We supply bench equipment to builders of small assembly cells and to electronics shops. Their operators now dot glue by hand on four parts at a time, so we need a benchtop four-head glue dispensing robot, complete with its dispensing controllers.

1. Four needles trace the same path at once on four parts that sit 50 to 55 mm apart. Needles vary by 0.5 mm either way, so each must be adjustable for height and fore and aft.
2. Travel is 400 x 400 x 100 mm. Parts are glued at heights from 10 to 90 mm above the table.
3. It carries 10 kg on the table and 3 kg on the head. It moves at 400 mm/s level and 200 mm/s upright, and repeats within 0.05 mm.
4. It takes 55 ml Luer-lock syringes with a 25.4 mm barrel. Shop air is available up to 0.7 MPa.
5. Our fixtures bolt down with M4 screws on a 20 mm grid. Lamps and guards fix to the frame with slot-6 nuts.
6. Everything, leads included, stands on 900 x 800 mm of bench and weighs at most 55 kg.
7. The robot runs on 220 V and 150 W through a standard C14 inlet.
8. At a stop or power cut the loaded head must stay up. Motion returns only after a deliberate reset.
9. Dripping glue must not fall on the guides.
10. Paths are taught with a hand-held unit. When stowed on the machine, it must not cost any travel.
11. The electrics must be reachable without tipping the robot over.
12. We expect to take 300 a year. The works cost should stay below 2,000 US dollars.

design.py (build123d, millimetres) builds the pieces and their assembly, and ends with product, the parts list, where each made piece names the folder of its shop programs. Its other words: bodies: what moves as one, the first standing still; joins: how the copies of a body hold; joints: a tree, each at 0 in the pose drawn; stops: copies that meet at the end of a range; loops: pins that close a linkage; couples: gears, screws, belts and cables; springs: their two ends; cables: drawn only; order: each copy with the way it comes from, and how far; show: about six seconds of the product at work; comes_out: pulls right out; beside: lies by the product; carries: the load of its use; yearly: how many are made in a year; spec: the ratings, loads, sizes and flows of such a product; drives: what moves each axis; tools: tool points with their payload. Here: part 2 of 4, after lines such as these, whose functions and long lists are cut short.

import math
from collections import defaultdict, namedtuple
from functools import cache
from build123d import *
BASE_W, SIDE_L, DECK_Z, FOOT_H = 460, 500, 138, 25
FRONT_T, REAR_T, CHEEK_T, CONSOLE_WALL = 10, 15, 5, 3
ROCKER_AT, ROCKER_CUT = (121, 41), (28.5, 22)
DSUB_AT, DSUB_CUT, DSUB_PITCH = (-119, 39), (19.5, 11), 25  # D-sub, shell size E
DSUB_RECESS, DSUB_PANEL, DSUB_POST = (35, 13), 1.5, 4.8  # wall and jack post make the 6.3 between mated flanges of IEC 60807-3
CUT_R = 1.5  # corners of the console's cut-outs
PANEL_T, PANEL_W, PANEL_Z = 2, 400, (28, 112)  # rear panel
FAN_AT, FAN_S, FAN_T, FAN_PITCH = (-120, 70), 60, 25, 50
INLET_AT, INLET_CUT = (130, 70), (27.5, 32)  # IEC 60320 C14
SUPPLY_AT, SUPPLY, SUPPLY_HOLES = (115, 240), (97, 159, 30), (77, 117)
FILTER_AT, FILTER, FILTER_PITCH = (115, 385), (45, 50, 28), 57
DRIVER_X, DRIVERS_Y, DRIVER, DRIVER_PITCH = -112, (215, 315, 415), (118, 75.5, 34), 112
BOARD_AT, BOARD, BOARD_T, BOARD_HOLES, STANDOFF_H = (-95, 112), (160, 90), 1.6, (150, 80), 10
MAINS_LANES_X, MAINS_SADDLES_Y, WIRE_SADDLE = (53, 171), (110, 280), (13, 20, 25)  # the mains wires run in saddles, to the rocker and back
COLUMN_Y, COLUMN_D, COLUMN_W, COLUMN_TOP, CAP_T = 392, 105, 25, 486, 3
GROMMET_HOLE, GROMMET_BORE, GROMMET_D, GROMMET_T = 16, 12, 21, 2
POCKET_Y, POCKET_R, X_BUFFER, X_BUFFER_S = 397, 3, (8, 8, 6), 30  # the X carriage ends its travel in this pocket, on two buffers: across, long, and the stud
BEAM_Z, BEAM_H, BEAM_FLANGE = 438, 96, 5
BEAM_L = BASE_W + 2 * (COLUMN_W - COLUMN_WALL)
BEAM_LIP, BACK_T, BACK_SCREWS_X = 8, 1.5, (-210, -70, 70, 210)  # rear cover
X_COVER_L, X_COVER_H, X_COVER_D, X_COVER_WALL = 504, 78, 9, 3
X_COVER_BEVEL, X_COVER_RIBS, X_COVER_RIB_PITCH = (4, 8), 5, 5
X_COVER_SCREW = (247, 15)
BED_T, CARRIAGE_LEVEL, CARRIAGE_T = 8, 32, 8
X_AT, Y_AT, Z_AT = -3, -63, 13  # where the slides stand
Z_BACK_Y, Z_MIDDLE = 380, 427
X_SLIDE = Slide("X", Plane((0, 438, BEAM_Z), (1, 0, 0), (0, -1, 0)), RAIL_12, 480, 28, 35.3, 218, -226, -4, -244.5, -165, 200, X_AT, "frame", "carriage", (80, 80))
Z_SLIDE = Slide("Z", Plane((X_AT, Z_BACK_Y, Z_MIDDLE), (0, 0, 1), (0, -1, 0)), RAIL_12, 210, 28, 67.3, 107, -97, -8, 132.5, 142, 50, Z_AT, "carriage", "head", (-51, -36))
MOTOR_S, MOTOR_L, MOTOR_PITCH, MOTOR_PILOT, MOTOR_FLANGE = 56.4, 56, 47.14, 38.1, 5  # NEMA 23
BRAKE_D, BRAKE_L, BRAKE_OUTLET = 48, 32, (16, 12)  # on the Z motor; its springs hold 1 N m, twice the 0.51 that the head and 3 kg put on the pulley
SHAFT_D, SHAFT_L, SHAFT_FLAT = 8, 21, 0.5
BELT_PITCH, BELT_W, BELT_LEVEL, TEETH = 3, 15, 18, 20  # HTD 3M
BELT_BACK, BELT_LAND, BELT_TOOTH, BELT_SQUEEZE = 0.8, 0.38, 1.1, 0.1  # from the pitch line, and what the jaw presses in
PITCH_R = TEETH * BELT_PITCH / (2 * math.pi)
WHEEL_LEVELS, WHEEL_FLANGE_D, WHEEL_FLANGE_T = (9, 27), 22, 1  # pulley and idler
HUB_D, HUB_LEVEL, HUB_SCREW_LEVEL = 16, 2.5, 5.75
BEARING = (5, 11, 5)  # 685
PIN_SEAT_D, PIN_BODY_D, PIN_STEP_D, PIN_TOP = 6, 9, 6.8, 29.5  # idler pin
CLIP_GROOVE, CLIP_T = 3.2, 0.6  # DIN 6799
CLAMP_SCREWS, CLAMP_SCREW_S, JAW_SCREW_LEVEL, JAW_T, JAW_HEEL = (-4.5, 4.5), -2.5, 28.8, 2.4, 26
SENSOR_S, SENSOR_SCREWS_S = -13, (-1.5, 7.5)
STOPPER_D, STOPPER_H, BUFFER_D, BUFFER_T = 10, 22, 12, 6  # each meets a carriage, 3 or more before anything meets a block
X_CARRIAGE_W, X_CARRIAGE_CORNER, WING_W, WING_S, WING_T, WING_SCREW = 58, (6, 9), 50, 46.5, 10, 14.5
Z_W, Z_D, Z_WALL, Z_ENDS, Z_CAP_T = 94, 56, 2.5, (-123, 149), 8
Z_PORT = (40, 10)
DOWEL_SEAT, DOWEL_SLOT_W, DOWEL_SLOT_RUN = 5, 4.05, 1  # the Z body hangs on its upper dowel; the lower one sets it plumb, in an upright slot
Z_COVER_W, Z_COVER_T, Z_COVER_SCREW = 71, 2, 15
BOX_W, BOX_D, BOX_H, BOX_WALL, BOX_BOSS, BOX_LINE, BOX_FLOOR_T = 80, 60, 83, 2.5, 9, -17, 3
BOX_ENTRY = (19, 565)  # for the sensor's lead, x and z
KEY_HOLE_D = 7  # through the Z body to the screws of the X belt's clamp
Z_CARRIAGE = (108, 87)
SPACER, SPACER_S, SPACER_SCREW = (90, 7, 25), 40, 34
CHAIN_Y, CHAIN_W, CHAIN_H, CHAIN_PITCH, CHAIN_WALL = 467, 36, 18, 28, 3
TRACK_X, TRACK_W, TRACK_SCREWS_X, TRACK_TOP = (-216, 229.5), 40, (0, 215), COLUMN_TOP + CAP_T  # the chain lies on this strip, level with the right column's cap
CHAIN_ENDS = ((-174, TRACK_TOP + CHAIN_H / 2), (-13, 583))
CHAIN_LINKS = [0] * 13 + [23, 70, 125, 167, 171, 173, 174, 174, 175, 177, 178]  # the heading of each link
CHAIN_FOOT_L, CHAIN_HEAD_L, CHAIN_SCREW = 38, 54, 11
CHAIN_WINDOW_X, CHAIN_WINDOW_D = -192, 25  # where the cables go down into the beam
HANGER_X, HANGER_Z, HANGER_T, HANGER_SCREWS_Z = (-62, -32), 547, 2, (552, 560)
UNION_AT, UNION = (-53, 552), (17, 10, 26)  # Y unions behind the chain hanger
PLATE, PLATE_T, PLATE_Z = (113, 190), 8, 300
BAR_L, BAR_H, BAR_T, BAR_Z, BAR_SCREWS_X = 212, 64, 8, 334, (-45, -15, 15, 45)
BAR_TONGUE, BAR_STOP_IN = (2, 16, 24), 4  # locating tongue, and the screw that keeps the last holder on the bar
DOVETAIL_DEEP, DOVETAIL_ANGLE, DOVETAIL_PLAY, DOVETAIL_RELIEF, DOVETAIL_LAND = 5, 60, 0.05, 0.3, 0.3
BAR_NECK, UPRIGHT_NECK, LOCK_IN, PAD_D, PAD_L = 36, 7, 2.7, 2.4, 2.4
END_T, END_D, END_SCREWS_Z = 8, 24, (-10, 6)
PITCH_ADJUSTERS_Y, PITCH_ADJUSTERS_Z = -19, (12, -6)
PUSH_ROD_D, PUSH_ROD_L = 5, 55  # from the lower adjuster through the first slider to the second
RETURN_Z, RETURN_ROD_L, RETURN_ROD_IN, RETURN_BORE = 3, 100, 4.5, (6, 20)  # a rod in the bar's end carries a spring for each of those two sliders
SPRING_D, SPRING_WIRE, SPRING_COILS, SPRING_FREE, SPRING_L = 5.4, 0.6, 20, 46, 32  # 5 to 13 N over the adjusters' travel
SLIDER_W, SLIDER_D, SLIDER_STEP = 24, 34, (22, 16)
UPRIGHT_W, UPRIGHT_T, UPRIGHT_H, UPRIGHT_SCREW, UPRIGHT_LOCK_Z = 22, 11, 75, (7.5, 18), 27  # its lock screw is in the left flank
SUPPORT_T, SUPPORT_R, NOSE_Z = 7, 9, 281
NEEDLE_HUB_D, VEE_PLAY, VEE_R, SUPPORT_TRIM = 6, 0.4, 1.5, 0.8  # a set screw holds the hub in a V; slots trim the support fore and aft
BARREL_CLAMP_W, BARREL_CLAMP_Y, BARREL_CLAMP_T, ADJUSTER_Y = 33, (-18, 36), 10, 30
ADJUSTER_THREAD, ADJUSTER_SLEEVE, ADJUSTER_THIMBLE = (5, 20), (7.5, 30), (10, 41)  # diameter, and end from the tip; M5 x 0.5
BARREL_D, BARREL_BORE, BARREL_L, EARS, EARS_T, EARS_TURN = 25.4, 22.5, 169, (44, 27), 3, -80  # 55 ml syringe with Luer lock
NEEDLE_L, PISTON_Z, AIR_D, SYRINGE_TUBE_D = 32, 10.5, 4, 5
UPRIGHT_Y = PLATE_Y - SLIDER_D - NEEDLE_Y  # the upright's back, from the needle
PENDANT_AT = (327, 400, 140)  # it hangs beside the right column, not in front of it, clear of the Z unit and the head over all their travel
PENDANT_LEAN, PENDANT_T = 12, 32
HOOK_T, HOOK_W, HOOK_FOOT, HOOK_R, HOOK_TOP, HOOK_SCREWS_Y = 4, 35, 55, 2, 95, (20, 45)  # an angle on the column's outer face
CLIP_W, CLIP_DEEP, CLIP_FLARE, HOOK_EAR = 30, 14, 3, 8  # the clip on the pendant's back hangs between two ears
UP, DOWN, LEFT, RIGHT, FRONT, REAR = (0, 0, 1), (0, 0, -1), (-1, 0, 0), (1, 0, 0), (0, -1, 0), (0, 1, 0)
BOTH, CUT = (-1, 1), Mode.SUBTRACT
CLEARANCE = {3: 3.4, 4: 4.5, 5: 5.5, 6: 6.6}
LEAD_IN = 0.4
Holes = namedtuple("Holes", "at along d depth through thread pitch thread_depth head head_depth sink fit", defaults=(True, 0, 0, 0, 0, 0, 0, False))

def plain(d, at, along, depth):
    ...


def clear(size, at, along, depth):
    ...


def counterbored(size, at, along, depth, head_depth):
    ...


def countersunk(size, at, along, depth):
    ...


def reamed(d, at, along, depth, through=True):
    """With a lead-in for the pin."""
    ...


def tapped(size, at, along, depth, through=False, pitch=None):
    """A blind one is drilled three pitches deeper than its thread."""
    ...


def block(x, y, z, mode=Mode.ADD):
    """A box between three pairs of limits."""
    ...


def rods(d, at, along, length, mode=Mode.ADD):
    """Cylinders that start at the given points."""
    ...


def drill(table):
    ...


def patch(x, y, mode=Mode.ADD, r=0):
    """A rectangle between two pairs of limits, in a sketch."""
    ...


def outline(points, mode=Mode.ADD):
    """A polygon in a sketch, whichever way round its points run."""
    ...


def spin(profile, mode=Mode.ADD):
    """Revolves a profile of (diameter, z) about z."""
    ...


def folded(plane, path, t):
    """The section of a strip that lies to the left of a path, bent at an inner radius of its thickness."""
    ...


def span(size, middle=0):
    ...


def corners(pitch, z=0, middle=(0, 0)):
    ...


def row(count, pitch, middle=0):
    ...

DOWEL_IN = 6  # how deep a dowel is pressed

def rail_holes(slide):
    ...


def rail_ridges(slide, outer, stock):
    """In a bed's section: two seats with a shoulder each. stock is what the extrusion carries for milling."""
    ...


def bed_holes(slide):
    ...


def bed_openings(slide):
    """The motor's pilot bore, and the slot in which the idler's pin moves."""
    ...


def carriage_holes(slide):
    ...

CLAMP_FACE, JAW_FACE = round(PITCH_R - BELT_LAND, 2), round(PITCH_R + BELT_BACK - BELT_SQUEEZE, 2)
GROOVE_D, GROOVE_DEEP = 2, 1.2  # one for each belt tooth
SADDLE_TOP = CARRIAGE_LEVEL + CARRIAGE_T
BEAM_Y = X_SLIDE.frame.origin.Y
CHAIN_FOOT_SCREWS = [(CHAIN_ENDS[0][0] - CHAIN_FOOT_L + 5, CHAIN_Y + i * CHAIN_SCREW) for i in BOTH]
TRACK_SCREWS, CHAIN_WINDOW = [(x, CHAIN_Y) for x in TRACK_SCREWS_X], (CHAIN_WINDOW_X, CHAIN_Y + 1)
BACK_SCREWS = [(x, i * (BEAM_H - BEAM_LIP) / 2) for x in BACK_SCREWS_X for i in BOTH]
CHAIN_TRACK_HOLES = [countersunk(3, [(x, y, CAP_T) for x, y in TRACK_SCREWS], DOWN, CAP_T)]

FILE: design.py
def chain_track_blank():
    with BuildSketch() as blank:
        patch(TRACK_X, span(TRACK_W, CHAIN_Y), r=1)
        with Locations(*CHAIN_FOOT_SCREWS):
            Circle(CLEARANCE[3] / 2, mode=CUT)
        with Locations(CHAIN_WINDOW):
            Circle(CHAIN_WINDOW_D / 2, mode=CUT)
    return blank.sketch


def make_chain_track():
    with BuildPart() as track:
        extrude(chain_track_blank(), CAP_T, UP)
        drill(CHAIN_TRACK_HOLES)
    return track.part


def beam_back_blank():
    with BuildSketch() as blank:
        RectangleRounded(BEAM_L - 1, BEAM_H - 1, 1)
        with Locations(*BACK_SCREWS):
            Circle(CLEARANCE[3] / 2, mode=CUT)
    return blank.sketch


def make_beam_back():
    with BuildPart() as back:
        extrude(beam_back_blank(), BACK_T, DOWN)
    return back.part


def x_cover_section():
    half, (deep, high) = X_COVER_H / 2, X_COVER_BEVEL
    with BuildSketch(Plane.YZ) as section:
        outline([(0, -half), (deep - X_COVER_D, -half), (-X_COVER_D, high - half), (-X_COVER_D, half - high), (deep - X_COVER_D, half), (0, half)])
        for z in (span(2 * X_COVER_SCREW[1] - 10), (X_COVER_SCREW[1] + 5, half - high), (high - half, -X_COVER_SCREW[1] - 5)):
            patch((X_COVER_WALL + 1 - X_COVER_D, 0), z, CUT)
        for z in row(X_COVER_RIBS, X_COVER_RIB_PITCH):
            outline([(-X_COVER_D, z - 1.5), (1 - X_COVER_D, z - 0.5), (1 - X_COVER_D, z + 0.5), (-X_COVER_D, z + 1.5)], CUT)
    return section.sketch


X_COVER_HOLES = [clear(4, [(x, -X_COVER_D, z) for x, z, _ in corners((2 * X_COVER_SCREW[0], 2 * X_COVER_SCREW[1]))], REAR, X_COVER_D)]


def make_x_cover():
    with BuildPart() as cover:
        extrude(x_cover_section(), X_COVER_L / 2, both=True)
        drill(X_COVER_HOLES)
    return cover.part


WING_TOP = BEAM_Y - Z_BACK_Y
X_CARRIAGE_HOLES = carriage_holes(X_SLIDE) + [tapped(5, corners((2 * WING_SCREW, 2 * WING_S), WING_TOP), DOWN, 11),
                                              reamed(4, [(0, i * WING_S, WING_TOP) for i in BOTH], DOWN, DOWEL_IN + 0.5, False)]


def x_carriage_blank():
    """Its corners are cut back to pass under the columns' caps."""
    w, h, (a, s) = X_CARRIAGE_W / 2, WING_S + WING_T / 2, X_CARRIAGE_CORNER
    half = [(w - a, -h), (w, s - h), (w, h - s), (w - a, h)]
    with BuildSketch(Plane.XY.offset(CARRIAGE_LEVEL)) as blank:
        outline(half + [(-x, -y) for x, y in half])
    return blank.sketch


def make_x_carriage():
    with BuildPart() as carriage:
        extrude(x_carriage_blank(), WING_TOP - CARRIAGE_LEVEL, UP)
        block(span(X_CARRIAGE_W), span(2 * WING_S - WING_T), (SADDLE_TOP, WING_TOP), CUT)  # the ribbed cover passes here
        for i in BOTH:
            block((i * WING_W / 2, i * X_CARRIAGE_W / 2), span(2 * WING_S + WING_T), (SADDLE_TOP, WING_TOP), CUT)  # the wings stay short of the columns
        drill(X_CARRIAGE_HOLES)
    return carriage.part


# ================================================================ Z unit
def z_body_section(stock=0):
    with BuildSketch(Plane.YZ.offset(Z_ENDS[0])) as section:
        patch(span(Z_W), (0, BED_T))
        rail_ridges(Z_SLIDE, Z_W / 2, stock)
        for i in BOTH:
            patch((i * (Z_W / 2 - Z_WALL), i * Z_W / 2), (0, Z_D))
    return section.sketch


WINGS = [BEAM_Z - Z_MIDDLE + i * WING_S for i in BOTH]
WING_HOLES = counterbored(5, [(a, i * WING_SCREW, BED_T) for a in WINGS for i in BOTH], DOWN, BED_T, 5)
Z_BODY_HOLES = bed_holes(Z_SLIDE) + [WING_HOLES, reamed(4, [(WINGS[1], 0, 0)], UP, DOWEL_SEAT, False),
                                     plain(KEY_HOLE_D, [(BEAM_Z + CLAMP_SCREW_S - Z_MIDDLE, -X_SLIDE.clamp - a, BED_T) for a in CLAMP_SCREWS], DOWN, BED_T),
                                     *[tapped(4, [(a, j * Z_PORT[0], Z_PORT[1]) for j in BOTH], (-i, 0, 0), 10) for i, a in zip(BOTH, Z_ENDS)]]


def dowel_slot():
    with BuildSketch() as slot:
        with Locations((WINGS[0], 0)):
            SlotCenterToCenter(DOWEL_SLOT_RUN, DOWEL_SLOT_W)
    return slot.sketch


def make_z_body():
    with BuildPart() as body:
        extrude(z_body_section(), Z_ENDS[1] - Z_ENDS[0], RIGHT)
        extrude(bed_openings(Z_SLIDE), BED_T, UP, mode=CUT)
        extrude(dowel_slot(), DOWEL_SEAT, UP, mode=CUT)
        chamfer(body.edges(Select.LAST).group_by(Axis.Z)[0], LEAD_IN)
        drill(Z_BODY_HOLES)
    return body.part


# The caps and the motor box lie flat about the middle of the Z body's back: x to the right, y rearward.
Z_CAP_SCREWS = [(i * Z_PORT[0], -Z_PORT[1]) for i in BOTH]
BOX_PORTS = [p[:2] for p in corners((BOX_W - BOX_BOSS, BOX_D - BOX_BOSS), 0, (0, BOX_D / 2))]
Z_FOOT_HOLES = [countersunk(4, [(x, y, 0) for x, y in Z_CAP_SCREWS], UP, Z_CAP_T), tapped(3, [(i * Z_COVER_SCREW, -Z_D, Z_CAP_T / 2) for i in BOTH], REAR, 7.5)]
Z_CAP_HOLES = [clear(4, [(x, y, Z_CAP_T) for x, y in Z_CAP_SCREWS], DOWN, Z_CAP_T), Z_FOOT_HOLES[1], clear(3, [(x, y, Z_CAP_T) for x, y in BOX_PORTS], DOWN, Z_CAP_T)]


def z_foot_blank():
    with BuildSketch() as blank:
        patch(span(Z_W), (-Z_D, 0), r=1)
    return blank.sketch


def make_z_foot():
    with BuildPart() as foot:
        extrude(z_foot_blank(), Z_CAP_T, UP)
        drill(Z_FOOT_HOLES)
    return foot.part


def z_cap_blank():
    with BuildSketch() as blank:
        patch(span(Z_W), (-Z_D, 0))
        patch(span(BOX_W + 4), (0, BOX_D))
        fillet(blank.vertices(), 1.5)
    return blank.sketch


def make_z_cap():
    with BuildPart() as cap:
        extrude(z_cap_blank(), Z_CAP_T, UP)
        drill(Z_CAP_HOLES)
    return cap.part


Z_TOP, Z_BOTTOM = Z_MIDDLE + Z_ENDS[1], Z_MIDDLE + Z_ENDS[0]
Z_COVER_SCREWS = [(i * Z_COVER_SCREW, z) for i in BOTH for z in (Z_BOTTOM - Z_CAP_T / 2, Z_TOP + Z_CAP_T / 2)]


def z_cover_blank():
    with BuildSketch(Plane.XZ) as blank:
        patch(span(Z_COVER_W), (Z_BOTTOM - Z_CAP_T, Z_TOP + Z_CAP_T), r=1)
        with Locations(*Z_COVER_SCREWS):
            Circle(CLEARANCE[3] / 2, mode=CUT)
    return blank.sketch


def make_z_cover():
    with BuildPart() as cover:
        extrude(z_cover_blank(), Z_COVER_T, FRONT)
    return cover.part


def motor_box_section():
    with BuildSketch() as section:
        patch(span(BOX_W), (0, BOX_D))
        patch(span(BOX_W - 2 * BOX_WALL), (0, BOX_D - GROMMET_T), CUT)
        with Locations(*BOX_PORTS):
            Rectangle(BOX_BOSS, BOX_BOSS)
        for i in BOTH:
            patch((i * (BOX_W / 2 - 0.7), i * BOX_W / 2), span(1.5, -BOX_LINE), CUT)
    return section.sketch


BOX_Z = Z_TOP - BOX_H
BOX_GROMMET = (BOX_ENTRY[0], BOX_D, BOX_ENTRY[1] - BOX_Z)
BRAKE_WINDOW, BRAKE_WINDOW_D = (0, BOX_D, Z_MIDDLE + Z_SLIDE.motor - BOX_Z), BRAKE_D + 2
MOTOR_BOX_HOLES = [tapped(3, [(x, y, BOX_H) for x, y in BOX_PORTS], DOWN, 9.5), tapped(3, [(x, y, 0) for x, y in BOX_PORTS], UP, 7.5),
                   tapped(3, [(BOX_PORTS[0][0], BOX_D, z - BOX_Z) for z in HANGER_SCREWS_Z], FRONT, BOX_BOSS, True),
                   plain(GROMMET_HOLE, [BOX_GROMMET], FRONT, GROMMET_T)]


def make_motor_box():
    with BuildPart() as box:
        extrude(motor_box_section(), BOX_H, UP)
        rods(BRAKE_WINDOW_D, [BRAKE_WINDOW], FRONT, GROMMET_T, CUT)  # the brake stands out here, between the two runs of the chain
        drill(MOTOR_BOX_HOLES)
    return box.part


def box_floor_blank():
    with BuildSketch() as blank:
        patch(span(BOX_W), (0, BOX_D), r=1)
    return blank.sketch


BOX_FLOOR_HOLES = [countersunk(3, [(x, y, -BOX_FLOOR_T) for x, y in BOX_PORTS], UP, BOX_FLOOR_T)]


def make_box_floor():
    with BuildPart() as floor:
        extrude(box_floor_blank(), BOX_FLOOR_T, DOWN)
        drill(BOX_FLOOR_HOLES)
    return floor.part


Z_CARRIAGE_HOLES = carriage_holes(Z_SLIDE) + [tapped(4, corners((2 * SPACER_SCREW, 2 * SPACER_S), SADDLE_TOP), DOWN, CARRIAGE_T, True)]


def make_z_carriage():
    with BuildPart() as carriage:
        block(span(Z_CARRIAGE[0]), span(Z_CARRIAGE[1]), (CARRIAGE_LEVEL, SADDLE_TOP))
        drill(Z_CARRIAGE_HOLES)
    return carriage.part


SLIDE_SPACER_HOLES = [plain(4.2, [(i * SPACER_SCREW, 0, SPACER[2]) for i in BOTH], DOWN, SPACER[2])]


def make_slide_spacer():
    with BuildPart() as spacer:
        block(span(SPACER[0]), span(SPACER[1]), (0, SPACER[2]))
        drill(SLIDE_SPACER_HOLES)
    return spacer.part


HANGER_Y, HANGER_TOP = Z_BACK_Y + BOX_D, CHAIN_ENDS[1][1] + CHAIN_H / 2 + HANGER_T
HANGER_PATH = [(CHAIN_Y + CHAIN_W / 2 + 1, HANGER_TOP), (HANGER_Y, HANGER_TOP), (HANGER_Y, HANGER_Z)]
HANGER_SCREWS = [(X_AT + BOX_PORTS[0][0], z) for z in HANGER_SCREWS_Z]
CHAIN_HEAD_SCREWS = [(sum(HANGER_X) / 2, CHAIN_Y + i * CHAIN_SCREW) for i in BOTH]
HANGER_HOLES = [clear(3, [(x, HANGER_Y, z) for x, z in HANGER_SCREWS + [UNION_AT]], REAR, HANGER_T), clear(3, [(x, y, HANGER_TOP) for x, y in CHAIN_HEAD_SCREWS], DOWN, HANGER_T)]


def make_chain_hanger():
    with BuildPart() as hanger:
        extrude(folded(Plane.YZ.offset(HANGER_X[0]), HANGER_PATH, HANGER_T), HANGER_X[1] - HANGER_X[0], RIGHT)
        drill(HANGER_HOLES)
    return hanger.part


# ================================================================ head
# The bar, its end plate and the sliders lie about the middle of the bar's back; a holder about its syringe's nose.
PLATE_SCREWS = [(i * SPACER_S, Z_MIDDLE + Z_AT + j * SPACER_SCREW - BAR_Z) for i in BOTH for j in BOTH]
SLIDE_PLATE_HOLES = [clear(4, [(x, 0, z) for x, z in PLATE_SCREWS], REAR, PLATE_T), tapped(4, [(x, 0, 0) for x in BAR_SCREWS_X], REAR, PLATE_T, True)]
PLATE_GROOVE = (BAR_TONGUE[0] + 0.2, (BAR_TONGUE[1] - 0.1, BAR_TONGUE[2] + 0.1))


def slide_plate_blank():
    with BuildSketch(Plane.XZ) as blank:
        patch(span(PLATE[0]), (PLATE_Z - BAR_Z, PLATE_Z - BAR_Z + PLATE[1]), r=2)
    return blank.sketch


def make_slide_plate():
    with BuildPart() as plate:
        extrude(slide_plate_blank(), PLATE_T, REAR)
        block(span(PLATE[0]), (0, PLATE_GROOVE[0]), PLATE_GROOVE[1], CUT)
        drill(SLIDE_PLATE_HOLES)
    return plate.part


FLARE = 1 / math.tan(math.radians(DOVETAIL_ANGLE))


def dovetail(neck):
    """Across, and up from the seat; its sharp edges are cut back to a land."""
    wide = neck / 2 + DOVETAIL_DEEP * FLARE - DOVETAIL_LAND
    half = [(neck / 2, 0), (wide, DOVETAIL_DEEP - DOVETAIL_LAND / FLARE), (wide, DOVETAIL_DEEP)]
    return half + [(-u, v) for u, v in half[::-1]]


def dovetail_groove(neck):
    """Across, and in from the seat; the play lies on the lock's side, and the floor stands clear."""
    deep = DOVETAIL_DEEP + DOVETAIL_RELIEF
    half = [(neck / 2 + DOVETAIL_LAND, 0), (neck / 2 + DOVETAIL_LAND, DOVETAIL_LAND / FLARE), (neck / 2 + deep * FLARE, deep)]
    return half + [(-u - DOVETAIL_PLAY, v) for u, v in half[::-1]]


def flank(neck):
    """Where a pad meets the dovetail, from its middle."""
    return neck / 2 + LOCK_IN * FLARE


def make_lock_pad():
    """The screw bears on z = 0; the other end is cut at the flank's angle."""
    with BuildPart() as pad:
        rods(PAD_D, [(0, 0, 0)], UP, 2 * PAD_L)
        split(bisect_by=Plane((0, 0, PAD_L), z_dir=(-FLARE, 0, 1)), keep=Keep.BOTTOM)
    return pad.part


BAR_FRONT = -BAR_T - DOVETAIL_DEEP
HEAD_BAR_HOLES = [counterbored(4, [(x, BAR_FRONT, 0) for x in BAR_SCREWS_X], REAR, -BAR_FRONT, 4.5), tapped(4, [(-BAR_L / 2, -6, z) for z in END_SCREWS_Z], RIGHT, 10),
                  tapped(3, [(BAR_L / 2 - BAR_STOP_IN, BAR_FRONT, 0)], REAR, 9)]


def head_bar_section(stock=0):
    with BuildSketch(Plane.YZ) as section:
        patch((-BAR_T - stock, 0), span(BAR_H))
        outline([(-BAR_T - v, u) for u, v in dovetail(BAR_NECK + 2 * stock)])
        patch((0, BAR_TONGUE[0]), BAR_TONGUE[1:])
    return section.sketch


def make_head_bar():
    with BuildPart() as bar:
        extrude(head_bar_section(), BAR_L / 2, both=True)
        drill(HEAD_BAR_HOLES)
    return bar.part


BAR_END_HOLES = [counterbored(4, [(-END_T, y, z) for _, y, z in HEAD_BAR_HOLES[1].at], RIGHT, END_T, 4.2),
                 tapped(5, [(-END_T, PITCH_ADJUSTERS_Y, z) for z in PITCH_ADJUSTERS_Z], RIGHT, END_T, True, 0.5),
                 tapped(3, [(0, PITCH_ADJUSTERS_Y, RETURN_Z)], LEFT, RETURN_ROD_IN + 0.8)]


def make_bar_end():
    with BuildPart() as end:
        block((-END_T, 0), (-END_D, 0), span(BAR_H))
        drill(BAR_END_HOLES)
    return end.part


SLIDER_LOCK = (0, -BAR_T - LOCK_IN, -BAR_H / 2)
SLIDER_HOLES = [tapped(3, [SLIDER_LOCK], UP, BAR_H / 2 - flank(BAR_NECK) + 1, True),
                Holes([(SLIDER_W / 2, PITCH_ADJUSTERS_Y, RETURN_Z)], LEFT, CLEARANCE[3], SLIDER_W, head=RETURN_BORE[0], head_depth=RETURN_BORE[1])]
FIRST_SLIDER_HOLES = SLIDER_HOLES + [plain(PUSH_ROD_D + 0.2, [(SLIDER_W / 2, PITCH_ADJUSTERS_Y, PITCH_ADJUSTERS_Z[1])], LEFT, SLIDER_W)]  # the push rod and its adjuster's tip pass


def slider(holes):
    with BuildPart() as shoe:
        with BuildSketch(Plane.XY.offset(-BAR_H / 2)):
            patch(span(SLIDER_W), (-SLIDER_D, -BAR_T))
            outline([(u, -SLIDER_D - v) for u, v in dovetail(UPRIGHT_NECK)])
        extrude(amount=BAR_H)
        block(span(SLIDER_W), (-SLIDER_D - DOVETAIL_DEEP, -SLIDER_STEP[0]), (SLIDER_STEP[1], BAR_H / 2), CUT)  # the height adjuster stands on this step
        with BuildSketch(Plane.YZ):
            outline([(-BAR_T - v, u) for u, v in dovetail_groove(BAR_NECK)])
        extrude(amount=SLIDER_W / 2, both=True, mode=CUT)
        drill(holes)
    return shoe.part


def make_slider():
    return slider(SLIDER_HOLES)


def make_first_slider():
    return slider(FIRST_SLIDER_HOLES)


def make_return_spring():
    with BuildPart() as spring:
        rods(SPRING_D, [(0, 0, 0)], UP, SPRING_L)
        rods(SPRING_D - 2 * SPRING_WIRE, [(0, 0, 0)], UP, SPRING_L, CUT)
    return spring.part


UPRIGHT_SCREWS = [(i * UPRIGHT_SCREW[0], UPRIGHT_SCREW[1]) for i in BOTH]
UPRIGHT_LOCK = (-UPRIGHT_W / 2, UPRIGHT_Y - LOCK_IN, UPRIGHT_LOCK_Z)
UPRIGHT_HOLES = [*[tapped(3, [(x, y, z) for x, y in UPRIGHT_SCREWS], along, deep) for z, along, deep in ((0, UP, 10), (UPRIGHT_H, DOWN, 7))],
                 tapped(3, [UPRIGHT_LOCK], RIGHT, UPRIGHT_W / 2 - flank(UPRIGHT_NECK) + 1, True)]


def make_upright():
    with BuildPart() as upright:
        with BuildSketch():
            patch(span(UPRIGHT_W), (UPRIGHT_Y - UPRIGHT_T, UPRIGHT_Y))
            outline([(u, UPRIGHT_Y - v) for u, v in dovetail_groove(UPRIGHT_NECK)], CUT)
        extrude(amount=UPRIGHT_H)
        drill(UPRIGHT_HOLES)
    return upright.part


NEEDLE_SUPPORT_HOLES = [tapped(3, [(0, -SUPPORT_R, -SUPPORT_T / 2)], REAR, SUPPORT_R - NEEDLE_HUB_D / 2, True)]


def needle_support_blank():
    with BuildSketch() as blank:
        Circle(SUPPORT_R)
        outline([(-SUPPORT_R, 0), (SUPPORT_R, 0), (UPRIGHT_W / 2, UPRIGHT_Y - UPRIGHT_T), (UPRIGHT_W / 2, UPRIGHT_Y), (-UPRIGHT_W / 2, UPRIGHT_Y), (-UPRIGHT_W / 2, UPRIGHT_Y - UPRIGHT_T)])
    return blank.sketch


def needle_support_openings():
    """A square on its corner, whose two rear sides are the V for the hub, and a slot for each screw."""
    with BuildSketch() as openings:
        with Locations((0, -VEE_PLAY / math.sqrt(2))):
            RectangleRounded(NEEDLE_HUB_D + VEE_PLAY, NEEDLE_HUB_D + VEE_PLAY, VEE_R, rotation=45)
        with Locations(*UPRIGHT_SCREWS):
            SlotCenterToCenter(2 * SUPPORT_TRIM, CLEARANCE[3], 90)
    return openings.sketch


def make_needle_support():
    with BuildPart() as support:
        extrude(needle_support_blank(), SUPPORT_T, DOWN)
        extrude(needle_support_openings(), SUPPORT_T, DOWN, mode=CUT)
        drill(NEEDLE_SUPPORT_HOLES)
    return support.part


CLAMP_BORE = BARREL_D + 0.2
CLAMP_BORE_Y = (BARREL_D - CLAMP_BORE) / 2  # pressed against the back of the bore, the barrel stands over its needle
BARREL_CLAMP_HOLES = [counterbored(3, [(x, y, BARREL_CLAMP_T) for x, y in UPRIGHT_SCREWS], DOWN, BARREL_CLAMP_T, 3.5),
                      tapped(5, [(0, ADJUSTER_Y, BARREL_CLAMP_T)], DOWN, BARREL_CLAMP_T, True, 0.5),
                      tapped(4, [(0, BARREL_CLAMP_Y[0], BARREL_CLAMP_T / 2)], REAR, -BARREL_CLAMP_Y[0] - CLAMP_BORE / 2 + 0.5, True)]


def make_barrel_clamp():
    with BuildPart() as clamp:
        block(span(BARREL_CLAMP_W), BARREL_CLAMP_Y, (0, BARREL_CLAMP_T))
        rods(CLAMP_BORE, [(0, CLAMP_BORE_Y, 0)], UP, BARREL_CLAMP_T, CUT)
        drill(BARREL_CLAMP_HOLES)
    return clamp.part


ADJUSTER_RELIEF, ADJUSTER_GROOVE = (4.2, 1.5), (9, (33.5, 34.5))  # the groove sets the knurled band off


def make_adjuster():
    (thread, a), (sleeve, b), (thimble, c) = ADJUSTER_THREAD, ADJUSTER_SLEEVE, ADJUSTER_THIMBLE
    neck, relief = ADJUSTER_RELIEF
    with BuildPart() as adjuster:
        spin([(0, 0), (thread - 1, 0), (thread, 0.5), (thread, a - relief), (neck, a - relief), (neck, a), (sleeve, a), (sleeve, b - (thimble - sleeve) / 2), (thimble, b),
              (thimble, c - 2), (thimble - 4, c), (0, c)])
        floor, (low, high) = ADJUSTER_GROOVE
        spin([(floor, low), (thimble, low), (thimble, high), (floor, high)], CUT)
    return adjuster.part


# ================================================================ the pendant's hook
PENDANT = Pos(PENDANT_AT) * Rot(-PENDANT_LEAN, 0, 0)


def on_pendant(*point):
    return (PENDANT * Pos(point)).position


# The hook leans with the pendant. Its z = 0 lies on the column, and its x runs down from the edge that carries the clip.
HOOK_REACH = PENDANT_AT[0] - BASE_W / 2 - COLUMN_W
HOOK = PENDANT * Location(Plane((-HOOK_REACH, 0, HOOK_TOP), DOWN, RIGHT))
HOOK_SEAT = span(CLIP_W + 1, HOOK_REACH)
HOOK_EARS = [(HOOK_SEAT[0] - HOOK_EAR, HOOK_SEAT[0]), (HOOK_SEAT[1], HOOK_SEAT[1] + HOOK_EAR)]
HOOK_PATH = [(0, HOOK_SEAT[1] + HOOK_EAR), (0, 0), (HOOK_FOOT, 0)]

HOOK_HOLES = [clear(4, [(HOOK_W / 2, y, HOOK_T) for y in HOOK_SCREWS_Y], DOWN, HOOK_T)]
HOOK_SCREWS = [on_pendant(-HOOK_REACH, y, HOOK_TOP - HOOK_W / 2) for y in HOOK_SCREWS_Y]


def make_pendant_hook():
    with BuildPart() as hook:
        extrude(folded(Plane.YZ, HOOK_PATH, HOOK_T), HOOK_W, RIGHT)
        for ear in HOOK_EARS:
            block((-HOOK_EAR, 0), (0, HOOK_T), ear)
        across_tongue = hook.edges().filter_by(Axis.Y)
        fillet(across_tongue.group_by(Axis.X)[0] + across_tongue.group_by(Axis.Z)[-1].group_by(Axis.X)[-1] + hook.edges().filter_by(Axis.Z).group_by(Axis.Y)[-1], HOOK_R)
        drill(HOOK_HOLES)
    return hook.part


# ================================================================ bought: fasteners
SOCKETS = {3: 2, 4: 2.5, 5: 3, 6: 4}
SCREW_HEADS = {"Cap": {3: (5.5, 3), 4: (7, 4), 5: (8.5, 5), 6: (10, 6)}, "Button": {3: (5.7, 1.65), 4: (7.6, 2.2), 5: (9.5, 2.75)}}
STANDARDS = {"Cap": "ISO4762", "Button": "ISO7380", "Countersunk": "ISO10642", "Set": "ISO4026"}


def hexagon(across, z, length, mode=Mode.ADD):
    with BuildSketch(Plane.XY.offset(z)) as flats:
        RegularPolygon(across / 2, 6, major_radius=False)
    extrude(flats.sketch, length, UP, mode=mode)


@cache
def make_screw(kind, d, length):
    wide, top = SCREW_HEADS.get(kind, {}).get(d, (2.24 * d, 0))
    head = {"Cap": [(d, 0), (wide, 0), (wide, 0.9 * top), (0.9 * wide, top)], "Button": [(d, 0), (wide, 0), (wide, 0.15 * top), (0.8 * wide, 0.62 * top), (0.48 * wide, top)],
            "Countersunk": [(d, (d - wide) / 2), (wide, 0)], "Set": [(d, 0)]}[kind]
    with BuildPart() as screw:
        spin([(0, -length), (0.77 * d, -length), (d, 0.12 * d - length), *head, (0, top)])
        hexagon(d / 2 if kind == "Set" else SOCKETS[d], top - 0.4 * d, d, CUT)
    return screw.part


@cache
def make_dowel(d, length):
    with BuildPart() as dowel:
        spin([(0, 0), (0.8 * d, 0), (d, 0.1 * d), (d, length - 0.1 * d), (0.8 * d, length), (0, length)])
    return dowel.part


@cache
def make_nut(d, across, high, collar=0):
    with BuildPart() as nut:
        hexagon(across, 0, high)
        if collar:  # it holds the nylon ring
            spin([(0, high), (0.94 * across, high), (0.8 * across, high + collar), (0, high + collar)])
        rods(d, [(0, 0, 0)], UP, high + collar, CUT)
    return nut.part


def sleeve(outer, inner, z):
    with BuildPart() as ring:
        spin([(inner, z[0]), (outer, z[0]), (outer, z[1]), (inner, z[1])])
    return ring.part


WASHER_T, SERRATED_T = 0.8, 0.5


def make_washer():
    return sleeve(9, 4.3, (0, WASHER_T))


def make_serrated_washer():
    return sleeve(8, 4.3, (0, SERRATED_T))


def make_return_rod():
    with BuildPart() as rod:
        rods(3, [(0, 0, 0)], DOWN, RETURN_ROD_L)
    return rod.part


def make_e_clip():
    with BuildPart() as clip:
        add(sleeve(7, CLIP_GROOVE, (0, CLIP_T)))
        block((0, 4), span(2.7), (0, CLIP_T), CUT)
    return clip.part


def make_thumb_screw():
    with BuildPart() as screw:
        spin([(0, -10), (3.2, -10), (4, -9.6), (4, 0), (8, 0), (8, 5), (16, 6), (16, 9), (15, 9.5), (0, 9.5)])
        with Locations((0, 0, 7.5)), PolarLocations(8.2, 24):
            Cylinder(0.6, 5, mode=CUT)
    return screw.part


def make_standoff():
    return sleeve(4.2, 3, (0, STANDOFF_H))


def make_stud(length):
    with BuildPart() as stud:
        spin([(0, 0), (4, 0), (4, length - 0.5), (3.1, length), (0, length)])
    return stud.part


def make_grommet():
    """z = 0 is the panel's outer face."""
    with BuildPart() as grommet:
        add(sleeve(GROMMET_D, GROMMET_BORE, (-2 * GROMMET_T, GROMMET_T)))
        spin([(GROMMET_HOLE, 0), (GROMMET_D, 0), (GROMMET_D, -GROMMET_T), (GROMMET_HOLE, -GROMMET_T)], CUT)
    return grommet.part


RING_T, RING_CRIMP = 0.75, (17, 0, 2.2)


def make_ring_terminal():
    with BuildPart() as terminal:
        rods(8, [(0, 0, 0)], UP, RING_T)
        block((0, 8), span(4), (0, RING_T))
        rods(4.3, [RING_CRIMP], LEFT, 10)
        rods(4.3, [(0, 0, 0)], UP, RING_T, CUT)
    return terminal.part


def make_wire_saddle():
    w, length, h = WIRE_SADDLE
    with BuildPart() as saddle:
        block(span(w), span(length), (0, 1.5))
        block(span(w), span(5), (0, h))
        block(span(w - 2.4), span(5), (1.5, h - 1.5), CUT)
    return saddle.part


def make_foot():
    with BuildPart() as foot:
        spin([(6.4, 0), (38, 0), (32.5, 2 - FOOT_H), (29, -FOOT_H), (13, -FOOT_H), (13, -7), (6.4, -7)])
    return foot.part


def make_stopper():
    return sleeve(STOPPER_D, 4.2, (0, STOPPER_H))


def make_buffer():
    with BuildPart() as buffer:
        rods(BUFFER_D, [(0, 0, 0)], UP, BUFFER_T)
        rods(4, [(0, 0, 0)], UP, BUFFER_T - 1, CUT)
    return buffer.part


def make_stud_buffer():
    d, length, stud = X_BUFFER
    with BuildPart() as buffer:
        spin([(0, -stud), (3, -stud), (3, 0), (d, 0), (d, length), (0, length)])
    return buffer.part


# ================================================================ bought: guides and drives
def rail_section(rail, play=0):
    w, n, h = rail.w / 2 + play, rail.waist / 2 + play, rail.h
    half = [(w, -play), (w, 0.45 * h), (n, 0.58 * h), (n, 0.68 * h), (w, 0.8 * h), (w, h + play)]
    with BuildSketch(Plane.YZ) as section:
        outline(half + [(-y, z) for y, z in half[::-1]])
    return section.sketch


def make_rail(slide):
    with BuildPart() as rail:
        extrude(rail_section(slide.rail), slide.rail_l / 2, both=True)
        drill([Holes([(a, 0, slide.rail.h) for a in rail_holes(slide)], DOWN, 3.5, slide.rail.h, head=6, head_depth=4.5)])
    return rail.part


def make_block(rail):
    with BuildPart() as runner:
        block(span(rail.steel_l), span(rail.block_w), (rail.gap, rail.height))
        block(span(rail.block_l), span(rail.block_w - 1), (rail.gap, rail.height - 0.5))  # end caps and wipers
        extrude(rail_section(rail, 0.15), rail.block_l, both=True, mode=CUT)
        rods(3, corners(rail.holes, rail.height), DOWN, rail.deep, CUT)
    return runner.part


MOTOR_LEADS = (-MOTOR_S / 2 - 4, 0, 8 - MOTOR_L)


BRAKE_BACK = -MOTOR_L - BRAKE_L


def motor_case():
    with BuildPart() as case:
        block(span(MOTOR_S), span(MOTOR_S), (-MOTOR_L, 0))
        chamfer(case.edges().filter_by(Axis.Z), 2)
        for x, y, _ in corners((MOTOR_S, MOTOR_S)):  # room for the screws
            block(span(19, x), span(19, y), (-MOTOR_L, -MOTOR_FLANGE), CUT)
        rods(MOTOR_PILOT, [(0, 0, 0)], UP, 1.6)
        rods(5.1, corners((MOTOR_PITCH, MOTOR_PITCH)), DOWN, MOTOR_FLANGE, CUT)
        rods(SHAFT_D + 0.1, [(0, 0, 2)], DOWN, MOTOR_L - 2, CUT)
        rods(32, [(0, 0, -10)], DOWN, 32, CUT)  # the rotor's room
    return case.part


def make_motor():
    with BuildPart() as motor:
        add(motor_case())
        block((MOTOR_LEADS[0], -MOTOR_S / 2), span(12), span(7, MOTOR_LEADS[2]))
    return motor.part


def make_brake_motor():
    wide, deep = BRAKE_OUTLET
    with BuildPart() as motor:
        add(motor_case())
        spin([(0, -MOTOR_L), (BRAKE_D, -MOTOR_L), (BRAKE_D, BRAKE_BACK + 1), (BRAKE_D - 2, BRAKE_BACK), (0, BRAKE_BACK)])
        block(span(wide), span(wide), (BRAKE_BACK - deep, BRAKE_BACK))  # the leads of motor and brake leave here
    return motor.part


def make_rotor():
    with BuildPart() as rotor:
        spin([(0, 5 - MOTOR_L), (SHAFT_D, 5 - MOTOR_L), (SHAFT_D, -41), (31.6, -41), (31.6, -11), (SHAFT_D, -11), (SHAFT_D, SHAFT_L - 0.5), (SHAFT_D - 1, SHAFT_L), (0, SHAFT_L)])
        block(span(SHAFT_D), (SHAFT_D / 2 - SHAFT_FLAT, SHAFT_D), (3, SHAFT_L), CUT)
    return rotor.part


def toothed_wheel():
    (low, high), t = WHEEL_LEVELS, WHEEL_FLANGE_T
    with BuildSketch(Plane.XY.offset(low)) as teeth:
        Circle(PITCH_R - BELT_LAND)
        with PolarLocations(PITCH_R - BELT_LAND, TEETH):
            SlotOverall(2 * GROOVE_DEEP, GROOVE_D, mode=CUT)
    extrude(teeth.sketch, high - low, UP)
    rods(WHEEL_FLANGE_D, [(0, 0, low), (0, 0, high - t)], UP, t)


def make_pulley():
    with BuildPart() as pulley:
        toothed_wheel()
        rods(HUB_D, [(0, 0, HUB_LEVEL)], UP, WHEEL_LEVELS[0] - HUB_LEVEL)
        rods(SHAFT_D, [(0, 0, 0)], UP, WHEEL_LEVELS[1], CUT)
        for way in (RIGHT, REAR):
            rods(4, [(0, 0, HUB_SCREW_LEVEL)], way, HUB_D, CUT)
    return pulley.part


BEARING_LEVELS = (WHEEL_LEVELS[0], WHEEL_LEVELS[1] - BEARING[2])


def make_idler():
    with BuildPart() as idler:
        toothed_wheel()
        rods(BEARING[1] - 1.2, [(0, 0, 0)], UP, WHEEL_LEVELS[1], CUT)
        rods(BEARING[1] - 0.008, [(0, 0, z) for z in BEARING_LEVELS], UP, BEARING[2], CUT)
    return idler.part


def make_bearing_inner_ring():
    return sleeve(6.9, BEARING[0], (0, BEARING[2]))


def make_bearing_spacer():
    return sleeve(PIN_STEP_D, BEARING[0] + 0.1, (BEARING_LEVELS[0] + BEARING[2], BEARING_LEVELS[1]))


def make_bearing_outer_ring():
    return sleeve(BEARING[1], 7.1, (0, BEARING[2]))


def belt_length(slide):
    return 2 * (slide.motor - slide.idler) + TEETH * BELT_PITCH


def make_belt(slide):
    """Round the idler at the origin and the pulley further along x."""
    run, wrap = slide.motor - slide.idler, TEETH * BELT_PITCH / 2

    def spot(along, depth):
        r, (back, s) = PITCH_R - BELT_LAND - depth, divmod(along, run + wrap)
        turn = max(s - run, 0) / PITCH_R
        x, y = min(s, run) + r * math.sin(turn), r * math.cos(turn)
        return (run - x, -y) if back else (x, y)

    tooth = ((-0.95, 0), (-0.4, BELT_TOOTH), (0.4, BELT_TOOTH), (0.95, 0))
    inside = [spot(k * BELT_PITCH + u, depth) for k in range(belt_length(slide) // BELT_PITCH) for u, depth in tooth]
    with BuildPart() as belt:
        with BuildSketch(Plane.XY.offset(BELT_LEVEL - BELT_W / 2)):
            with Locations((run / 2, 0)):
                SlotCenterToCenter(run, 2 * (JAW_FACE + BELT_SQUEEZE))
            outline(inside, CUT)
        extrude(amount=BELT_W)
    return belt.part


SENSOR_FOOT_T, SENSOR_FOOT_END = 3, 12


def make_home_sensor():
    with BuildPart() as sensor:
        block(span(6), span(13.4, SENSOR_S), (0, 11.5))
        block(span(6), span(5, SENSOR_S), (4.5, 11.5), CUT)  # the light crosses this slot
        block(span(6), (SENSOR_S, SENSOR_FOOT_END), (0, SENSOR_FOOT_T))
        rods(3.2, [(0, s, 0) for s in SENSOR_SCREWS_S], UP, SENSOR_FOOT_T, CUT)
    return sensor.part


CHAIN_PINS = [CHAIN_ENDS[0]]
for heading in map(math.radians, CHAIN_LINKS):
    CHAIN_PINS.append((CHAIN_PINS[-1][0] + CHAIN_PITCH * math.cos(heading), CHAIN_PINS[-1][1] + CHAIN_PITCH * math.sin(heading)))
LINKS = [Pos(x, CHAIN_Y, z) * Rot(0, -heading, 0) for (x, z), heading in zip(CHAIN_PINS, CHAIN_LINKS)]
CHAIN_FOOT = Pos(CHAIN_ENDS[0][0], CHAIN_Y, CHAIN_ENDS[0][1])
CHAIN_HEAD = Pos(CHAIN_ENDS[1][0], CHAIN_Y, CHAIN_ENDS[1][1]) * Rot(0, 180, 0)
CHAIN_HEAD_HOLES = [(CHAIN_ENDS[1][0] - x, y - CHAIN_Y, -CHAIN_H / 2) for x, y in CHAIN_HEAD_SCREWS]
LINK_R, LINK_PIN, LINK_BAR, LINK_PLAY, LINK_RELIEF = CHAIN_H / 2, 5, (14, 2.5), 0.15, 5.5


def link_cheeks(side, eyes, pins):
    """Two side plates along x; the chain bends toward +z. The outer half of a plate has the eye, the inner half the pin."""
    with BuildSketch(Plane.XZ) as plate:
        outline(side)
        with Locations(*[(x, 0) for x in eyes + pins]):
            Circle(LINK_R)
    extrude(plate.sketch, CHAIN_W / 2, both=True)
    block(span(200), span(CHAIN_W - 2 * CHAIN_WALL), span(CHAIN_H + 1), CUT)
    lap = (CHAIN_W - CHAIN_WALL) / 2
    for x in eyes:
        rods(CHAIN_H + 2 * LINK_PLAY, [(x, -lap, 0)], REAR, 2 * lap, CUT)
        rods(LINK_PIN + 2 * LINK_PLAY, [(x, -CHAIN_W / 2, 0)], REAR, CHAIN_W, CUT)
    for x in pins:
        for i in BOTH:
            start = [(x, i * (lap - LINK_PLAY), 0)]
            rods(CHAIN_H + 2 * LINK_PLAY, start, (0, i, 0), CHAIN_WALL, CUT)
            rods(LINK_PIN, start, (0, i, 0), CHAIN_WALL / 2)


def link_end(x, way):
    """A plate's end: square on the outside of the bend, where it stops the chain from sagging, and relieved on the inside."""
    return [(x + way * LINK_PLAY, -LINK_R), (x + way * LINK_PLAY, 0), (x + way * LINK_RELIEF, LINK_R)]


def make_chain_link():
    with BuildPart() as link:
        link_cheeks(link_end(0, 1) + link_end(CHAIN_PITCH, -1)[::-1], [0], [CHAIN_PITCH])
        for i in BOTH:
            block(span(LINK_BAR[0], CHAIN_PITCH / 2), span(CHAIN_W - 2 * CHAIN_WALL), (i * (LINK_R - LINK_BAR[1]), i * LINK_R))
    return link.part


def make_chain_foot():
    with BuildPart() as foot:
        link_cheeks(link_end(0, -1) + [(-15, 3), (-27, CHAIN_WALL - LINK_R), (-CHAIN_FOOT_L, CHAIN_WALL - LINK_R), (-CHAIN_FOOT_L, -LINK_R)], [], [0])
        block((-CHAIN_FOOT_L, CHAIN_WINDOW_X - CHAIN_ENDS[0][0] - 10), span(CHAIN_W - 2 * CHAIN_WALL), (-LINK_R, CHAIN_WALL - LINK_R))
        rods(3.4, [(x - CHAIN_ENDS[0][0], y - CHAIN_Y, -LINK_R) for x, y in CHAIN_FOOT_SCREWS], UP, CHAIN_WALL, CUT)
    return foot.part


def make_chain_head():
    with BuildPart() as head:
        link_cheeks(link_end(0, 1) + [(12, 6 - LINK_R), (CHAIN_HEAD_L, 5 - LINK_R), (CHAIN_HEAD_L, -LINK_R)], [0], [])
        block((LINK_BAR[0] / 2, CHAIN_HEAD_L), span(CHAIN_W - 2 * CHAIN_WALL), (-LINK_R, CHAIN_WALL - LINK_R))
        rods(3.4, CHAIN_HEAD_HOLES, UP, CHAIN_WALL, CUT)
    return head.part


def make_y_union():
    w, t, h = UNION
    with BuildPart() as union:
        rods(t - 1, [(i * (w - t + 1) / 2, 0, -h / 2) for i in BOTH], UP, h / 2)
        rods(t - 1, [(0, 0, 0)], UP, h / 2)
        block(span(w), span(t), span(8))
        rods(SYRINGE_TUBE_D, [(i * (w - t + 1) / 2, 0, -h / 2) for i in BOTH], UP, 9, CUT)
        rods(AIR_D, [(0, 0, h / 2)], DOWN, 9, CUT)
        rods(3.2, [(0, -t / 2, 0)], REAR, t, CUT)
    return union.part


# ================================================================ bought: electrics
SUPPLY_STEP, SUPPLY_TERMINAL_H = 17, 17
SUPPLY_TERMINALS = [(x, SUPPLY[1] / 2 - SUPPLY_STEP / 2, SUPPLY_TERMINAL_H) for x in row(7, 9.5, 10)]  # +V +V -V -V earth N L


def make_power_supply():
    w, length, h = SUPPLY
    with BuildPart() as supply:
        block(span(w), (-length / 2, length / 2 - SUPPLY_STEP), (0, h))
        block(span(w), span(length), (0, 2))
        block(span(68, 10), span(SUPPLY_STEP, SUPPLY_TERMINALS[0][1]), (0, SUPPLY_TERMINAL_H - 2))
        rods(6.5, SUPPLY_TERMINALS, DOWN, 2)
        with Locations((0, -SUPPLY_STEP / 2, h)), GridLocations(10, 26, 8, 5):
            Box(4, 20, 2, mode=CUT)
        rods(3, corners(SUPPLY_HOLES), UP, 3, CUT)
    return supply.part


EAR_T = 2
FILTER_TABS = [(x, i * (FILTER[1] / 2 + 8), 16) for i in BOTH for x in (-10, 10)]


def make_mains_filter():
    w, length, h = FILTER
    with BuildPart() as can:
        block(span(w), span(length), (0, h))
        fillet(can.edges().filter_by(Axis.Z), 4)
        block(span(FILTER_PITCH + 10), span(14), (0, EAR_T))
        for x, y, z in FILTER_TABS:
            block(span(6.3, x), (0, y), span(0.8, z))
        rods(4.5, [(i * FILTER_PITCH / 2, 0, 0) for i in BOTH], UP, EAR_T, CUT)
    return can.part


DRIVER_STRIP = (12, 20)  # its plug-in terminals, deep and high
DRIVER_TERMINALS = dict(zip(("signal", "supply", "motor"), [(x, (DRIVER_STRIP[0] - DRIVER[1]) / 2, DRIVER_STRIP[1]) for x in (-32, 12, 34)]))


def make_stepper_driver():
    length, w, h = DRIVER
    with BuildPart() as driver:
        block(span(length), span(w), (0, EAR_T))
        block(span(length - 18), (DRIVER_STRIP[0] - w / 2, w / 2), (0, h))
        for x, wide in ((-32, 28), (26, 40)):
            block(span(wide, x), (-w / 2, 0), (0, DRIVER_STRIP[1]))
        with Locations((0, 10, h)), GridLocations(8, 0, 11, 1):
            Box(4, 40, 8, mode=CUT)  # fins
        with BuildSketch(), Locations(*[(i * length / 2, 0) for i in BOTH]):
            SlotCenterToCenter(length - DRIVER_PITCH, 4.5)
        extrude(amount=EAR_T, mode=CUT)
    return driver.part


FAN_FLANGE = 4


def make_fan():
    with BuildPart() as fan:
        block(span(FAN_S), span(FAN_S), (0, FAN_T))
        fillet(fan.edges().filter_by(Axis.Z), 5)
        spin([(d, z) for d, z in ((FAN_S - 0.4, FAN_FLANGE), (2 * FAN_S, FAN_FLANGE), (2 * FAN_S, FAN_T - FAN_FLANGE), (FAN_S - 0.4, FAN_T - FAN_FLANGE))], CUT)  # open corners
        rods(FAN_S - 3, [(0, 0, 0)], UP, FAN_T, CUT)
        rods(31, [(0, 0, 0)], UP, FAN_T - 2)
        with Locations((0, 0, 1.5)), PolarLocations(21, 3, 90):
            Box(17, 3, 3)  # struts
        with Locations(*[Rot(0, 0, k * 360 / 7) * Pos(21, 0, 13) * Rot(40, 0, 0) for k in range(7)]):
            Box(12.5, 17, 1)  # blades
        rods(4.3, corners((FAN_PITCH, FAN_PITCH)), UP, FAN_T, CUT)
    return fan.part


def snap_body(cut, depth, panel, r):
    """The part of a snap-in unit that lies behind the panel's front, with a barb at each end."""
    with BuildSketch() as body:
        RectangleRounded(cut[0] - 0.3, cut[1] - 0.3, r)
    extrude(body.sketch, depth, DOWN)
    with BuildSketch(Plane.XZ) as barbs:
        for i in BOTH:
            outline([(i * (cut[0] / 2 - 0.5), -panel - 0.05), (i * (cut[0] / 2 + 0.5), -panel - 0.05), (i * (cut[0] / 2 - 0.5), -panel - 7)])
    extrude(barbs.sketch, 4, both=True)


INLET_TABS = [(-7, 3, -32), (7, 3, -32), (0, 7, -32)]  # live, neutral, earth


def make_mains_inlet():
    with BuildPart() as inlet:
        block(span(31), span(36), (0, 3))
        snap_body(INLET_CUT, 24, PANEL_T, 2.3)
        with BuildSketch(Plane.XY.offset(3)):
            outline([(-12.3, -3.3), (12.3, -3.3), (12.3, 8.3), (7.3, 13.3), (-7.3, 13.3), (-12.3, 8.3)])
        extrude(amount=-16.5, mode=CUT)
        block(span(24), span(8, -10.2), (2, 3), CUT)  # fuse drawer
        for x, y, z in INLET_TABS:
            block(span(2, x), span(4, y), (-14, 1))
            block(span(0.8, x), span(6.3, y), (z, -20))
    return inlet.part


ROCKER_TABS = [(x, y, -26) for x in (0, 10) for y in (-5.5, 5.5)]


def make_rocker_housing():
    with BuildPart() as housing:
        block(span(31), span(25), (0, 2.2))
        snap_body(ROCKER_CUT, 17, CONSOLE_WALL, CUT_R)
        block(span(25), span(19), (-3, 3), CUT)
        for x, y, z in ROCKER_TABS:
            block(span(0.8, x), span(6.3, y), (z, -10))
    return housing.part


def rocker(length, wide, low):
    with BuildSketch(Plane.XZ) as side:
        outline([(-length / 2, low), (length / 2, low), (length / 2, 2.6), (0, 3), (-length / 2, 6)])
    extrude(side.sketch, wide / 2, both=True)


def make_rocker():
    with BuildPart() as key:
        rocker(24.8, 18.8, -3)
    return key.part


BUTTON_DEPTH, STOP_DEPTH = 37, 47


def make_push_button():
    with BuildPart() as button:
        spin([(0, 2.5), (17, 2.5), (17, 1.5), (17.6, 1.5), (17.6, 2.2), (22, 2.2), (25, 0.8), (25, 0), (22, 0), (22, -16), (20, -16), (20, -30), (0, -30)])
        with Locations((0, 0, (-30 - BUTTON_DEPTH) / 2)), GridLocations(5.5, 0, 3, 1):
            Box(0.5, 2.8, BUTTON_DEPTH - 30)
    return button.part


def make_panel_nut():
    with BuildPart() as nut:
        rods(28, [(0, 0, 0)], UP, 4)
        rods(22, [(0, 0, 0)], UP, 4, CUT)
        with PolarLocations(14, 6):
            Cylinder(1.2, 8, mode=CUT)
    return nut.part


def make_stop_button():
    with BuildPart() as button:
        spin([(0, 19), (18, 18.6), (27, 17), (31, 14.5), (31, 10), (24, 9), (24, 6), (29.5, 5), (29.5, 0), (22, 0), (22, -13), (0, -13)])
    return button.part


def make_stop_contacts():
    with BuildPart() as contacts:
        block(span(29.5), span(26), (-19, -13))
        with Locations((0, 0, (-19 - STOP_DEPTH) / 2)), GridLocations(0, 10, 1, 2):
            Box(38, 9.7, STOP_DEPTH - 19)
    return contacts.part


DSUB_SHELL, DSUB_SHELL_L, DSUB_BEHIND, JACK_POST_THREAD = (17, 8.4, 5), 6, 8, 5
DSUB_POSTS = [(i * DSUB_PITCH / 2, 0, 0) for i in BOTH]


def make_d_sub_socket():
    """z = 0 is the face of its flange."""
    with BuildPart() as socket:
        with BuildSketch(Plane.XY.offset(DSUB_SHELL_L)):
            RectangleRounded(DSUB_CUT[0] - 0.5, DSUB_CUT[1] - 0.5, 2.5)
        extrude(amount=-DSUB_SHELL_L - DSUB_BEHIND)
        block(span(31), span(12.5), (-3, 0))
        block(span(DSUB_SHELL[0]), span(DSUB_SHELL[1]), (DSUB_SHELL_L - DSUB_SHELL[2] - 0.5, DSUB_SHELL_L), CUT)
        rods(3, DSUB_POSTS, DOWN, 3, CUT)
    return socket.part


def make_jack_post():
    with BuildPart() as post:
        hexagon(4.75, 0, DSUB_POST)
        rods(3, [(0, 0, 0)], DOWN, JACK_POST_THREAD)
        rods(3, [(0, 0, DSUB_POST)], DOWN, 4, CUT)
    return post.part


PLUG_L, PLUG_SHOULDER = 34, 13


def make_d_sub_plug():
    with BuildPart() as plug:
        with BuildSketch(Plane.XZ):
            outline([(-17, 0), (17, 0), (17, PLUG_SHOULDER), (9, PLUG_SHOULDER), (8, 27), (-8, 27), (-9, PLUG_SHOULDER), (-17, PLUG_SHOULDER)])
        extrude(amount=7.5, both=True)
        chamfer(plug.edges().filter_by(Axis.Z).group_by(Axis.Z)[0], 2)
        rods(9, [(0, 0, 0)], UP, PLUG_L)
        block(span(DSUB_SHELL[0] - 0.1), span(DSUB_SHELL[1] - 0.1), (-DSUB_SHELL[2], 0))
        rods(3.2, DSUB_POSTS, UP, PLUG_SHOULDER, CUT)
    return plug.part


def make_plug_screw():
    with BuildPart() as screw:
        spin([(0, -PLUG_SHOULDER - 3), (3, -PLUG_SHOULDER - 3), (3, 0), (6, 0), (6.5, 20), (5, 21), (0, 21)])
    return screw.part


FERRITE_D, FERRITE_L, LEAD_D = 19, 32, 6


def make_ferrite():
    with BuildPart() as ferrite:
        rods(FERRITE_D, [(0, 0, -FERRITE_L / 2)], UP, FERRITE_L)
        fillet(ferrite.edges().filter_by(GeomType.CIRCLE), 4)
        rods(LEAD_D, [(0, 0, -FERRITE_L / 2)], UP, FERRITE_L, CUT)
    return ferrite.part


def make_trigger_socket():
    with BuildPart() as socket:
        spin([(0, -10), (6, -10), (6, -6.5), (12, -6.5), (12, -2), (15, -2), (15, 0), (12, 0), (12, 9.5), (9.6, 9.5), (9.6, 2), (0, 2)])
    return socket.part


def make_trigger_plug():
    with BuildPart() as plug:
        spin([(0, 2.5), (9.4, 2.5), (9.4, 9.5), (12, 9.5), (12, 5), (15, 5), (15, 14), (12, 14), (12, 28), (8, 33), (0, 33)])
    return plug.part


# ================================================================ bought: syringes
EARS_Z = BARREL_L - EARS_T


def make_barrel():
    with BuildPart() as barrel:
        spin([(2, 0), (3.9, 0), (4.3, 7), (8, 7), (8, 0), (11, 0), (11, 9), (BARREL_D - 2, 12), (BARREL_D, 14), (BARREL_D, EARS_Z), (BARREL_BORE, EARS_Z), (BARREL_BORE, 15), (2, 10)])
        with BuildSketch(Plane.XY.offset(EARS_Z)):
            Ellipse(EARS[0] / 2, EARS[1] / 2)
            Circle(BARREL_BORE / 2, mode=CUT)
        extrude(amount=EARS_T)
    return barrel.part


def make_piston():
    with BuildPart() as piston:
        spin([(0, 0), (BARREL_BORE - 1, 5), (BARREL_BORE, 6), (BARREL_BORE, 8), (BARREL_BORE - 1, 9), (BARREL_BORE - 1, 17), (BARREL_BORE, 19), (BARREL_BORE - 2.5, 19), (BARREL_BORE - 3, 6), (0, 1.5)])
    return piston.part


def make_needle_hub():
    with BuildPart() as hub:
        spin([(0.8, -15), (2.6, -15), (NEEDLE_HUB_D, -7), (NEEDLE_HUB_D, 3), (7.8, 3), (7.8, 5.25), (4.2, 5.25), (3.9, 0), (3.6, -6), (0.8, -9)])
    return hub.part


def make_needle():
    return sleeve(0.8, 0.5, (-NEEDLE_L, -9))


CAP_L, CAP_NECK, CAP_RING = 51, 14, (19.6, -6)  # the O-ring's groove: its floor and its height
